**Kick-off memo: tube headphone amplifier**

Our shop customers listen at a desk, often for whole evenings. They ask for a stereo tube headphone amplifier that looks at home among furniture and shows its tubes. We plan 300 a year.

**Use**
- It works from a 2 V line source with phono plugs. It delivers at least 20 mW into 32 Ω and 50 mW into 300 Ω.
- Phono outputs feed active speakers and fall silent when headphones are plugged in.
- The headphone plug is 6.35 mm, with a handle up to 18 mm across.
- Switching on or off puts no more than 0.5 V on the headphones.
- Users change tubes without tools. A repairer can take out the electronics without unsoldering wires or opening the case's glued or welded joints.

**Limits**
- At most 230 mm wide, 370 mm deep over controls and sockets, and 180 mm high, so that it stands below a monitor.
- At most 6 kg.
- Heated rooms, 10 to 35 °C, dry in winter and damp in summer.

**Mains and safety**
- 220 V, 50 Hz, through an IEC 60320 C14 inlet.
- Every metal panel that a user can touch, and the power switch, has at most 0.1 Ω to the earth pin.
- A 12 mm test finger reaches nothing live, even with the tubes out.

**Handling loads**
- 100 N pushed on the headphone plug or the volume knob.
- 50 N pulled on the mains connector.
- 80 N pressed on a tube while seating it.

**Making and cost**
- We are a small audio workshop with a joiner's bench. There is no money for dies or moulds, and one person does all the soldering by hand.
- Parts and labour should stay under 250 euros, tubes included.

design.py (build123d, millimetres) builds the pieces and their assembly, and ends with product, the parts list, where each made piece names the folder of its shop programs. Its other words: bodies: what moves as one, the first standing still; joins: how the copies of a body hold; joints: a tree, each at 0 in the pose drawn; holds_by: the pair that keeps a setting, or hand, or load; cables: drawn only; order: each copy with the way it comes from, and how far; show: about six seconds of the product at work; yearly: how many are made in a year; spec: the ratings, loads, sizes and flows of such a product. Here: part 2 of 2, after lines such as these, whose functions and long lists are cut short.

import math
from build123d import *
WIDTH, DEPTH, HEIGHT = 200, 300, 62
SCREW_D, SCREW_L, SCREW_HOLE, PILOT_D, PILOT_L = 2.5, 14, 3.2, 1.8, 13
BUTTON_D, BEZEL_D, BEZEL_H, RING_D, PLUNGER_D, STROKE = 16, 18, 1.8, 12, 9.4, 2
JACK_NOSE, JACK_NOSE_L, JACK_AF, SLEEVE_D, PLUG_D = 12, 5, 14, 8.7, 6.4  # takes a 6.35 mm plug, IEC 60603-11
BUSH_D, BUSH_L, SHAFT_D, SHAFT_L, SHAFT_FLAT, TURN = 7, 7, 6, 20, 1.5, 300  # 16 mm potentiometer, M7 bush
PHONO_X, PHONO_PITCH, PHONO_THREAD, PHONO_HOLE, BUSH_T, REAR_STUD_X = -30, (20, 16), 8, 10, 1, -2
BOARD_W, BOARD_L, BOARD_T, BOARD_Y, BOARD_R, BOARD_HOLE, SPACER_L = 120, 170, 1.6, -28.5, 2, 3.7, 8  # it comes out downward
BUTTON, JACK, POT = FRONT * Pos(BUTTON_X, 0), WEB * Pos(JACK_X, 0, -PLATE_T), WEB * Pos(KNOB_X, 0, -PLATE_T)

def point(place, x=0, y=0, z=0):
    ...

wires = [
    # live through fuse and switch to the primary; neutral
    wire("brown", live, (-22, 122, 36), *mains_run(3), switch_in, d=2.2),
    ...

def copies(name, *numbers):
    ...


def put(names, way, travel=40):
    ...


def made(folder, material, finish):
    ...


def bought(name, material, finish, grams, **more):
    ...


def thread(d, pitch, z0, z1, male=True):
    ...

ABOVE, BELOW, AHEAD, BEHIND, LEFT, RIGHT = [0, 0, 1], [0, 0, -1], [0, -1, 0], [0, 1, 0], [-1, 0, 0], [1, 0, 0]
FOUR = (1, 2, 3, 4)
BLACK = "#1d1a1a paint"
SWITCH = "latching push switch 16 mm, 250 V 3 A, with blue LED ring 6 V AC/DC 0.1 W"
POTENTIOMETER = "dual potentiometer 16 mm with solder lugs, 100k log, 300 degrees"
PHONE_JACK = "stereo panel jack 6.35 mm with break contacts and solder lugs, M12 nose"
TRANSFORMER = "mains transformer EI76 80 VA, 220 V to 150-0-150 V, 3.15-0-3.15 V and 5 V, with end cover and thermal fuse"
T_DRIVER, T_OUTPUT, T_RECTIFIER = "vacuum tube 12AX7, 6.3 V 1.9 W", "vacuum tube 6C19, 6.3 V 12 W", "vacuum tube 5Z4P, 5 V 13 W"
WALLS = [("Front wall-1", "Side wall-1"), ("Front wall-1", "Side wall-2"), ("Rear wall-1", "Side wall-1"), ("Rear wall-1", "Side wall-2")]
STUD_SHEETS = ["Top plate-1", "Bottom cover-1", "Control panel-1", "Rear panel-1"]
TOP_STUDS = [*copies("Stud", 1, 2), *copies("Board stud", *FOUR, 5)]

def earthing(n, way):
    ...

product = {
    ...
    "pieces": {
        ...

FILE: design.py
        "Corner block": made("corner_block", "mahogany", "mahogany"),
        "Top plate": made("top_plate", "steel DC01", BLACK),
        "Bottom cover": made("bottom_cover", "steel DC01", BLACK),
        "Control panel": made("control_panel", "steel DC01", BLACK),
        "Rear panel": made("rear_panel", "steel DC01", BLACK),

        "Knob": made("knob", "beech", "beech"),
        "Knob insert": made("knob_insert", "brass C360", "brass"),
        "Switch sleeve": made("switch_sleeve", "brass C360", "brass"),
        "Board": made("board", "FR4", "green plastic"),
        "Dowel": bought("fluted beech dowel 6 x 25", "beech", "beech", 0.5),
        "Foot": bought("screw-on rubber foot 22 x 8 with steel washer", "rubber", "black rubber", 3),
        "Wood screw": bought("socket cap wood screw 2.5 x 14", "stainless steel 304", "stainless steel", 0.7, threads=thread(SCREW_D, -1.1, 0, -SCREW_L)),
        "Foot screw": {"bought": "ISO7045 M3x10"},
        "Board screw": {"bought": "ISO7380 M3x16", "finish": "stainless steel"},
        "Transformer screw": bought("pan head transformer bolt M3 x 50", "stainless steel 304", "stainless steel", 3, threads=thread(3, 0.5, -25, -50)),
        "Inlet screw": {"bought": "ISO10642 M3x10"},
        "Resistor screw": {"bought": "ISO4762 M2x6"},
        "Resistor nut": {"bought": "ISO4032 M2"},
        "Set screw": {"bought": "ISO4026 M4x10"},
        "Nut": {"bought": "ISO4032 M3"},
        "Lock washer": bought("toothed lock washer M3, DIN 6798 A", "stainless spring steel 301", "stainless steel", 0.06),  # bites through the paint: it earths core and cover
        "Cable clip": bought("P-clip for a 6 mm bundle", "PA6", "white plastic", 0.5),
        "Earth stud": {"bought": "STUD M3x8"},  # all studs clinch themselves in, before the sheet is coated
        "Stud": {"bought": "STUD M3x8", "finish": BLACK},
        "Board stud": {"bought": "STUD M3x16", "finish": BLACK},
        "Earth tag": bought("toothed solder tag M3", "brass C260", "tin", 0.3),
        "Spacer": bought("hexagon spacer M3 x 8, tapped through", "brass C360", "brass", 1.3, threads=thread(3, 0.5, 0, SPACER_L, False)),
        "Power switch": bought(SWITCH, "stainless steel 304", "stainless steel", 16, threads=thread(BUTTON_D, 1, -1, -14)),
        "Power button": bought(SWITCH, "stainless steel 304", "stainless steel", 2),
        "Button LED ring": bought(SWITCH, "PC", "blue led", 0.2),
        "Switch nut": bought("panel nut M16 x 1", "brass C360", "nickel", 3, threads=thread(BUTTON_D, 1, 0, 3, False)),
        "Switch tag": bought("toothed solder tag M16", "brass C260", "tin", 0.6),  # on bare steel: it earths the bezel and locks the nut
        "Headphone jack": bought(PHONE_JACK, "PA6-GF30", "black plastic", 9, threads=thread(JACK_NOSE, 1, 0, JACK_NOSE_L)),
        "Jack sleeve": bought(PHONE_JACK, "brass C360", "gold", 1),
        "Jack nut": bought("panel nut M12 x 1", "PA6-GF30", "#23262b plastic", 0.3, threads=thread(JACK_NOSE, 1, 0, 2.5, False)),
        "Potentiometer": bought(POTENTIOMETER, "zinc", "zinc steel", 12, threads=thread(BUSH_D, 0.75, 0, BUSH_L)),
        "Potentiometer shaft": bought(POTENTIOMETER, "aluminium 6061-T6", "aluminium", 2),
        "Potentiometer nut": bought("panel nut M7 x 0.75", "mild steel S235", "zinc steel", 0.8, threads=thread(BUSH_D, 0.75, 0, 2, False)),
        "Noval socket": bought("ceramic B9A tube socket for boards, 12 high", "ceramic", "#dfe3e0 plastic", 6),  # glazed, with metal contacts
        "Octal socket": bought("ceramic octal tube socket for boards, 12 high", "ceramic", "#dfe3e0 plastic", 13),
        "Relay": bought("signal relay for boards, two changeover contacts, 6 V DC coil", "PA6-GF30", "black plastic", 5),
        "Transformer": bought(TRANSFORMER, "mild steel S235", "#0d0d0e paint", 1200),
        "Transformer winding": bought(TRANSFORMER, "copper", "#d8c46a plastic", 350),
        "Transformer cover": bought(TRANSFORMER, "steel DC01", BLACK, 60),
        "Choke": bought("smoothing choke EI57, 5 H 150 mA", "mild steel S235", "zinc steel", 550),
        "Cathode resistor": bought("aluminium-housed resistor 680 ohm 10 W", "aluminium 6063-T6", "gold", 7),
        "Mains inlet": bought("IEC C14 inlet 250 V with fuse drawer and fuse T500mA", "PA6-GF30 V0", "black plastic", 14),
        "Phono socket": bought("RCA panel socket M8", "brass C360", "gold", 6, threads=thread(PHONO_THREAD, 0.75, 0, -9)),
        "Phono bush": bought("insulating shoulder washer M8", "PA6", "white plastic", 0.1),
        "Phono tag": bought("solder tag M8", "brass C260", "gold", 0.4),
        "Phono nut": bought("panel nut M8 x 0.75", "brass C360", "gold", 1, threads=thread(PHONO_THREAD, 0.75, 0, 2, False)),
        "Driver tube": bought(T_DRIVER, "glass", "clear", 6),
        "Driver getter": bought(T_DRIVER, "nickel", "chrome", 0.1),
        "Driver mount": bought(T_DRIVER, "nickel", "#a9adab paint", 2),
        "Driver anode": bought(T_DRIVER, "nickel", "#33363a paint", 1),
        "Output tube": bought(T_OUTPUT, "glass", "clear", 9),
        "Output getter": bought(T_OUTPUT, "nickel", "chrome", 0.1),
        "Output mount": bought(T_OUTPUT, "nickel", "#a9adab paint", 3),
        "Output anode": bought(T_OUTPUT, "nickel", "#4b4f54 paint", 6),
        "Rectifier tube": bought(T_RECTIFIER, "glass", "clear", 20),
        "Rectifier base": bought(T_RECTIFIER, "bakelite", "black plastic", 12),
        "Rectifier mount": bought(T_RECTIFIER, "nickel", "#a9adab paint", 3),
        "Rectifier anode": bought(T_RECTIFIER, "nickel", "#262b33 paint", 4),
    },
    "bodies": {"case": [], "knob": ["Knob-1", "Knob insert-1", "Set screw-1", "Potentiometer shaft-1"], "button": ["Power button-1"]},
    "joins": [
        *[[a, b, "glue"] for a, b in WALLS],
        *[[part, wall, "glue"] for k, pair in enumerate(WALLS) for wall in pair for part in (f"Corner block-{k + 1}", *copies("Dowel", 2 * k + 1, 2 * k + 2))],
        *[[f"Earth stud-{k + 1}", sheet, "press"] for k, sheet in enumerate(STUD_SHEETS)],
        *[[stud, "Top plate-1", "press"] for stud in TOP_STUDS],
        *[[part, "Board-1", "solder"] for part in (*copies("Noval socket", 1, 2, 3), "Octal socket-1", "Relay-1")],
        # the sockets' spring contacts grip the pins, and the tubes pull out by hand
        *[[pins, f"Noval socket-{k + 1}", "press"] for k, pins in enumerate(["Driver mount-1", *copies("Output mount", 1, 2)])],
        ["Rectifier base-1", "Octal socket-1", "press"],
        *[[f"{tube} {part}-{n}", f"{tube} mount-{n}", how] for tube, n in (("Driver", 1), ("Output", 1), ("Output", 2)) for part, how in (("getter", "weld"), ("tube", "press"))],
        ["Rectifier tube-1", "Rectifier mount-1", "press"], ["Rectifier tube-1", "Rectifier base-1", "glue"],
        ["Knob insert-1", "Knob-1", "glue"],
    ],
    "joints": [  # stops, friction, latch and spring lie inside the bought units; the latched button comes part of the way back
        {"name": "volume", "type": "hinge", "on": "case", "moves": "knob", "at": point(POT), "axis": BEHIND, "range": [-TURN / 2, TURN / 2], "holds_by": ["Potentiometer-1", "Potentiometer shaft-1"]},
        {"name": "power", "type": "slide", "on": "case", "moves": "button", "at": point(BUTTON), "axis": BEHIND, "range": [0, STROKE], "holds_by": ["Power switch-1", "Power button-1"]},
    ],
    "cables": wires,
    "order": [  # jack and potentiometer go in with their leads on, the rest is wired before the cover closes, and the frame is sanded and lacquered once glued
        {"put": ["Front wall-1"]},
        put(copies("Dowel", 1, 2), [-1, 1, 0]), put(["Side wall-1"], [-1, 1, 0]), put(copies("Dowel", 3, 4, 5, 6), [1, 1, 0]),
        {"group": "half frame", "steps": [{"put": ["Rear wall-1"]}, put(copies("Dowel", 7, 8), [1, -1, 0]), put(["Side wall-2"], [1, -1, 0])]},
        put(["@half frame"], [1, 1, 0], 60),
        put(copies("Corner block", *FOUR), BELOW),
        {"group": "control panel", "steps": [
            {"put": ["Control panel-1"]}, *earthing(3, BEHIND), put(["Headphone jack-1", "Jack sleeve-1"], BEHIND), put(["Potentiometer-1", "Potentiometer shaft-1"], BEHIND),
            put(["Jack nut-1", "Potentiometer nut-1"], AHEAD)]},
        {"put": ["@control panel"], "path": [[0, 60, 0], [0, 0, 70]]},
        put(copies("Wood screw", 15, 16), BEHIND, 20),

        put(["Switch sleeve-1"], AHEAD), put(["Power switch-1", "Power button-1", "Button LED ring-1"], AHEAD), put(["Switch tag-1"], BEHIND), put(["Switch nut-1"], BEHIND),
        put(copies("Cable clip", 1, 2), RIGHT, 15), put(copies("Wood screw", 21, 22), RIGHT, 15), put(copies("Cable clip", 3, 4), LEFT, 15), put(copies("Wood screw", 23, 24), LEFT, 15),
        {"group": "rear panel", "steps": [
            {"put": ["Rear panel-1"]}, *earthing(4, AHEAD), put(["Mains inlet-1"], BEHIND), put(copies("Inlet screw", 1, 2), BEHIND),
            put(copies("Lock washer", 11, 12), AHEAD), put(copies("Nut", 11, 12), AHEAD),
            put(copies("Phono bush", *FOUR), BEHIND), put(copies("Phono socket", *FOUR), BEHIND), put(copies("Phono bush", 5, 6, 7, 8), AHEAD),
            put(copies("Phono tag", *FOUR), AHEAD), put(copies("Phono nut", *FOUR), AHEAD)]},
        put(["@rear panel"], BEHIND), put(copies("Wood screw", 17, 18, 19, 20), BEHIND),
        {"group": "top plate", "steps": [
            {"put": ["Top plate-1"]}, *earthing(1, BELOW), put(["Transformer-1", "Transformer winding-1", "Transformer cover-1"], ABOVE),
            put(copies("Lock washer", *FOUR), ABOVE), put(copies("Transformer screw", *FOUR), ABOVE, 70), put(copies("Lock washer", 5, 6, 7, 8), BELOW), put(copies("Nut", 5, 6, 7, 8), BELOW),
            put([*copies("Board screw", *FOUR), *TOP_STUDS], ABOVE), put(copies("Spacer", *range(1, 10)), BELOW),
            put(["Choke-1"], BELOW), put(copies("Lock washer", 9, 10), BELOW, 60), put(copies("Nut", 9, 10), BELOW, 60)]},
        put(["@top plate"], ABOVE, 70), put(copies("Wood screw", *range(1, 9)), ABOVE),
        {"group": "board", "steps": [
            {"put": ["Board-1"]}, put([*copies("Noval socket", 1, 2, 3), "Octal socket-1"], ABOVE), put(["Relay-1"], BELOW),
            put(copies("Cathode resistor", 1, 2), BELOW, 50), put(copies("Resistor screw", *FOUR), BELOW, 50), put(copies("Resistor nut", *FOUR), ABOVE)]},
        put(["@board"], BELOW, 80), put(copies("Nut", *range(17, 26)), BELOW, 60),
        {"group": "bottom cover", "steps": [
            {"put": ["Bottom cover-1"]}, *earthing(2, ABOVE), put(copies("Foot", *FOUR), BELOW), put(copies("Foot screw", *FOUR), BELOW),
            put(copies("Lock washer", 13, 14, 15, 16), ABOVE), put(copies("Nut", 13, 14, 15, 16), ABOVE)]},
        put(["@bottom cover"], BELOW), put(copies("Wood screw", *range(9, 15)), BELOW),
        {"group": "knob", "steps": [{"put": ["Knob-1"]}, put(["Knob insert-1"], BEHIND)]},
        put(["@knob"], AHEAD), put(["Set screw-1"], BELOW, 20),
        put(["Rectifier tube-1", "Rectifier base-1", "Rectifier mount-1", *copies("Rectifier anode", 1, 2)], ABOVE),
        *[put([f"Output {part}-{n}" for part in ("tube", "getter", "mount", "anode")], ABOVE) for n in (1, 2)],
        put(["Driver tube-1", "Driver getter-1", "Driver mount-1", *copies("Driver anode", 1, 2)], ABOVE),
    ],

    "show": [{"move": {"volume": -TURN / 2}, "seconds": 1}, {"move": {"power": STROKE}, "seconds": 0.6}, {"light": True, "seconds": 1},
             {"move": {"volume": TURN / 2}, "seconds": 2.4}, {"move": {"volume": 0}, "seconds": 1}],
    "spec": {"volts": 220, "watts": 50, "size": [WIDTH, 332, 159], "grams": 5000,
             "loads": [{"on": "Headphone jack-1", "newtons": 100, "way": BEHIND}, {"on": "Knob-1", "newtons": 100, "way": BEHIND},
                       {"on": "Mains inlet-1", "newtons": 50, "way": BEHIND}, {"on": "Octal socket-1", "newtons": 80, "way": BELOW}]},
}
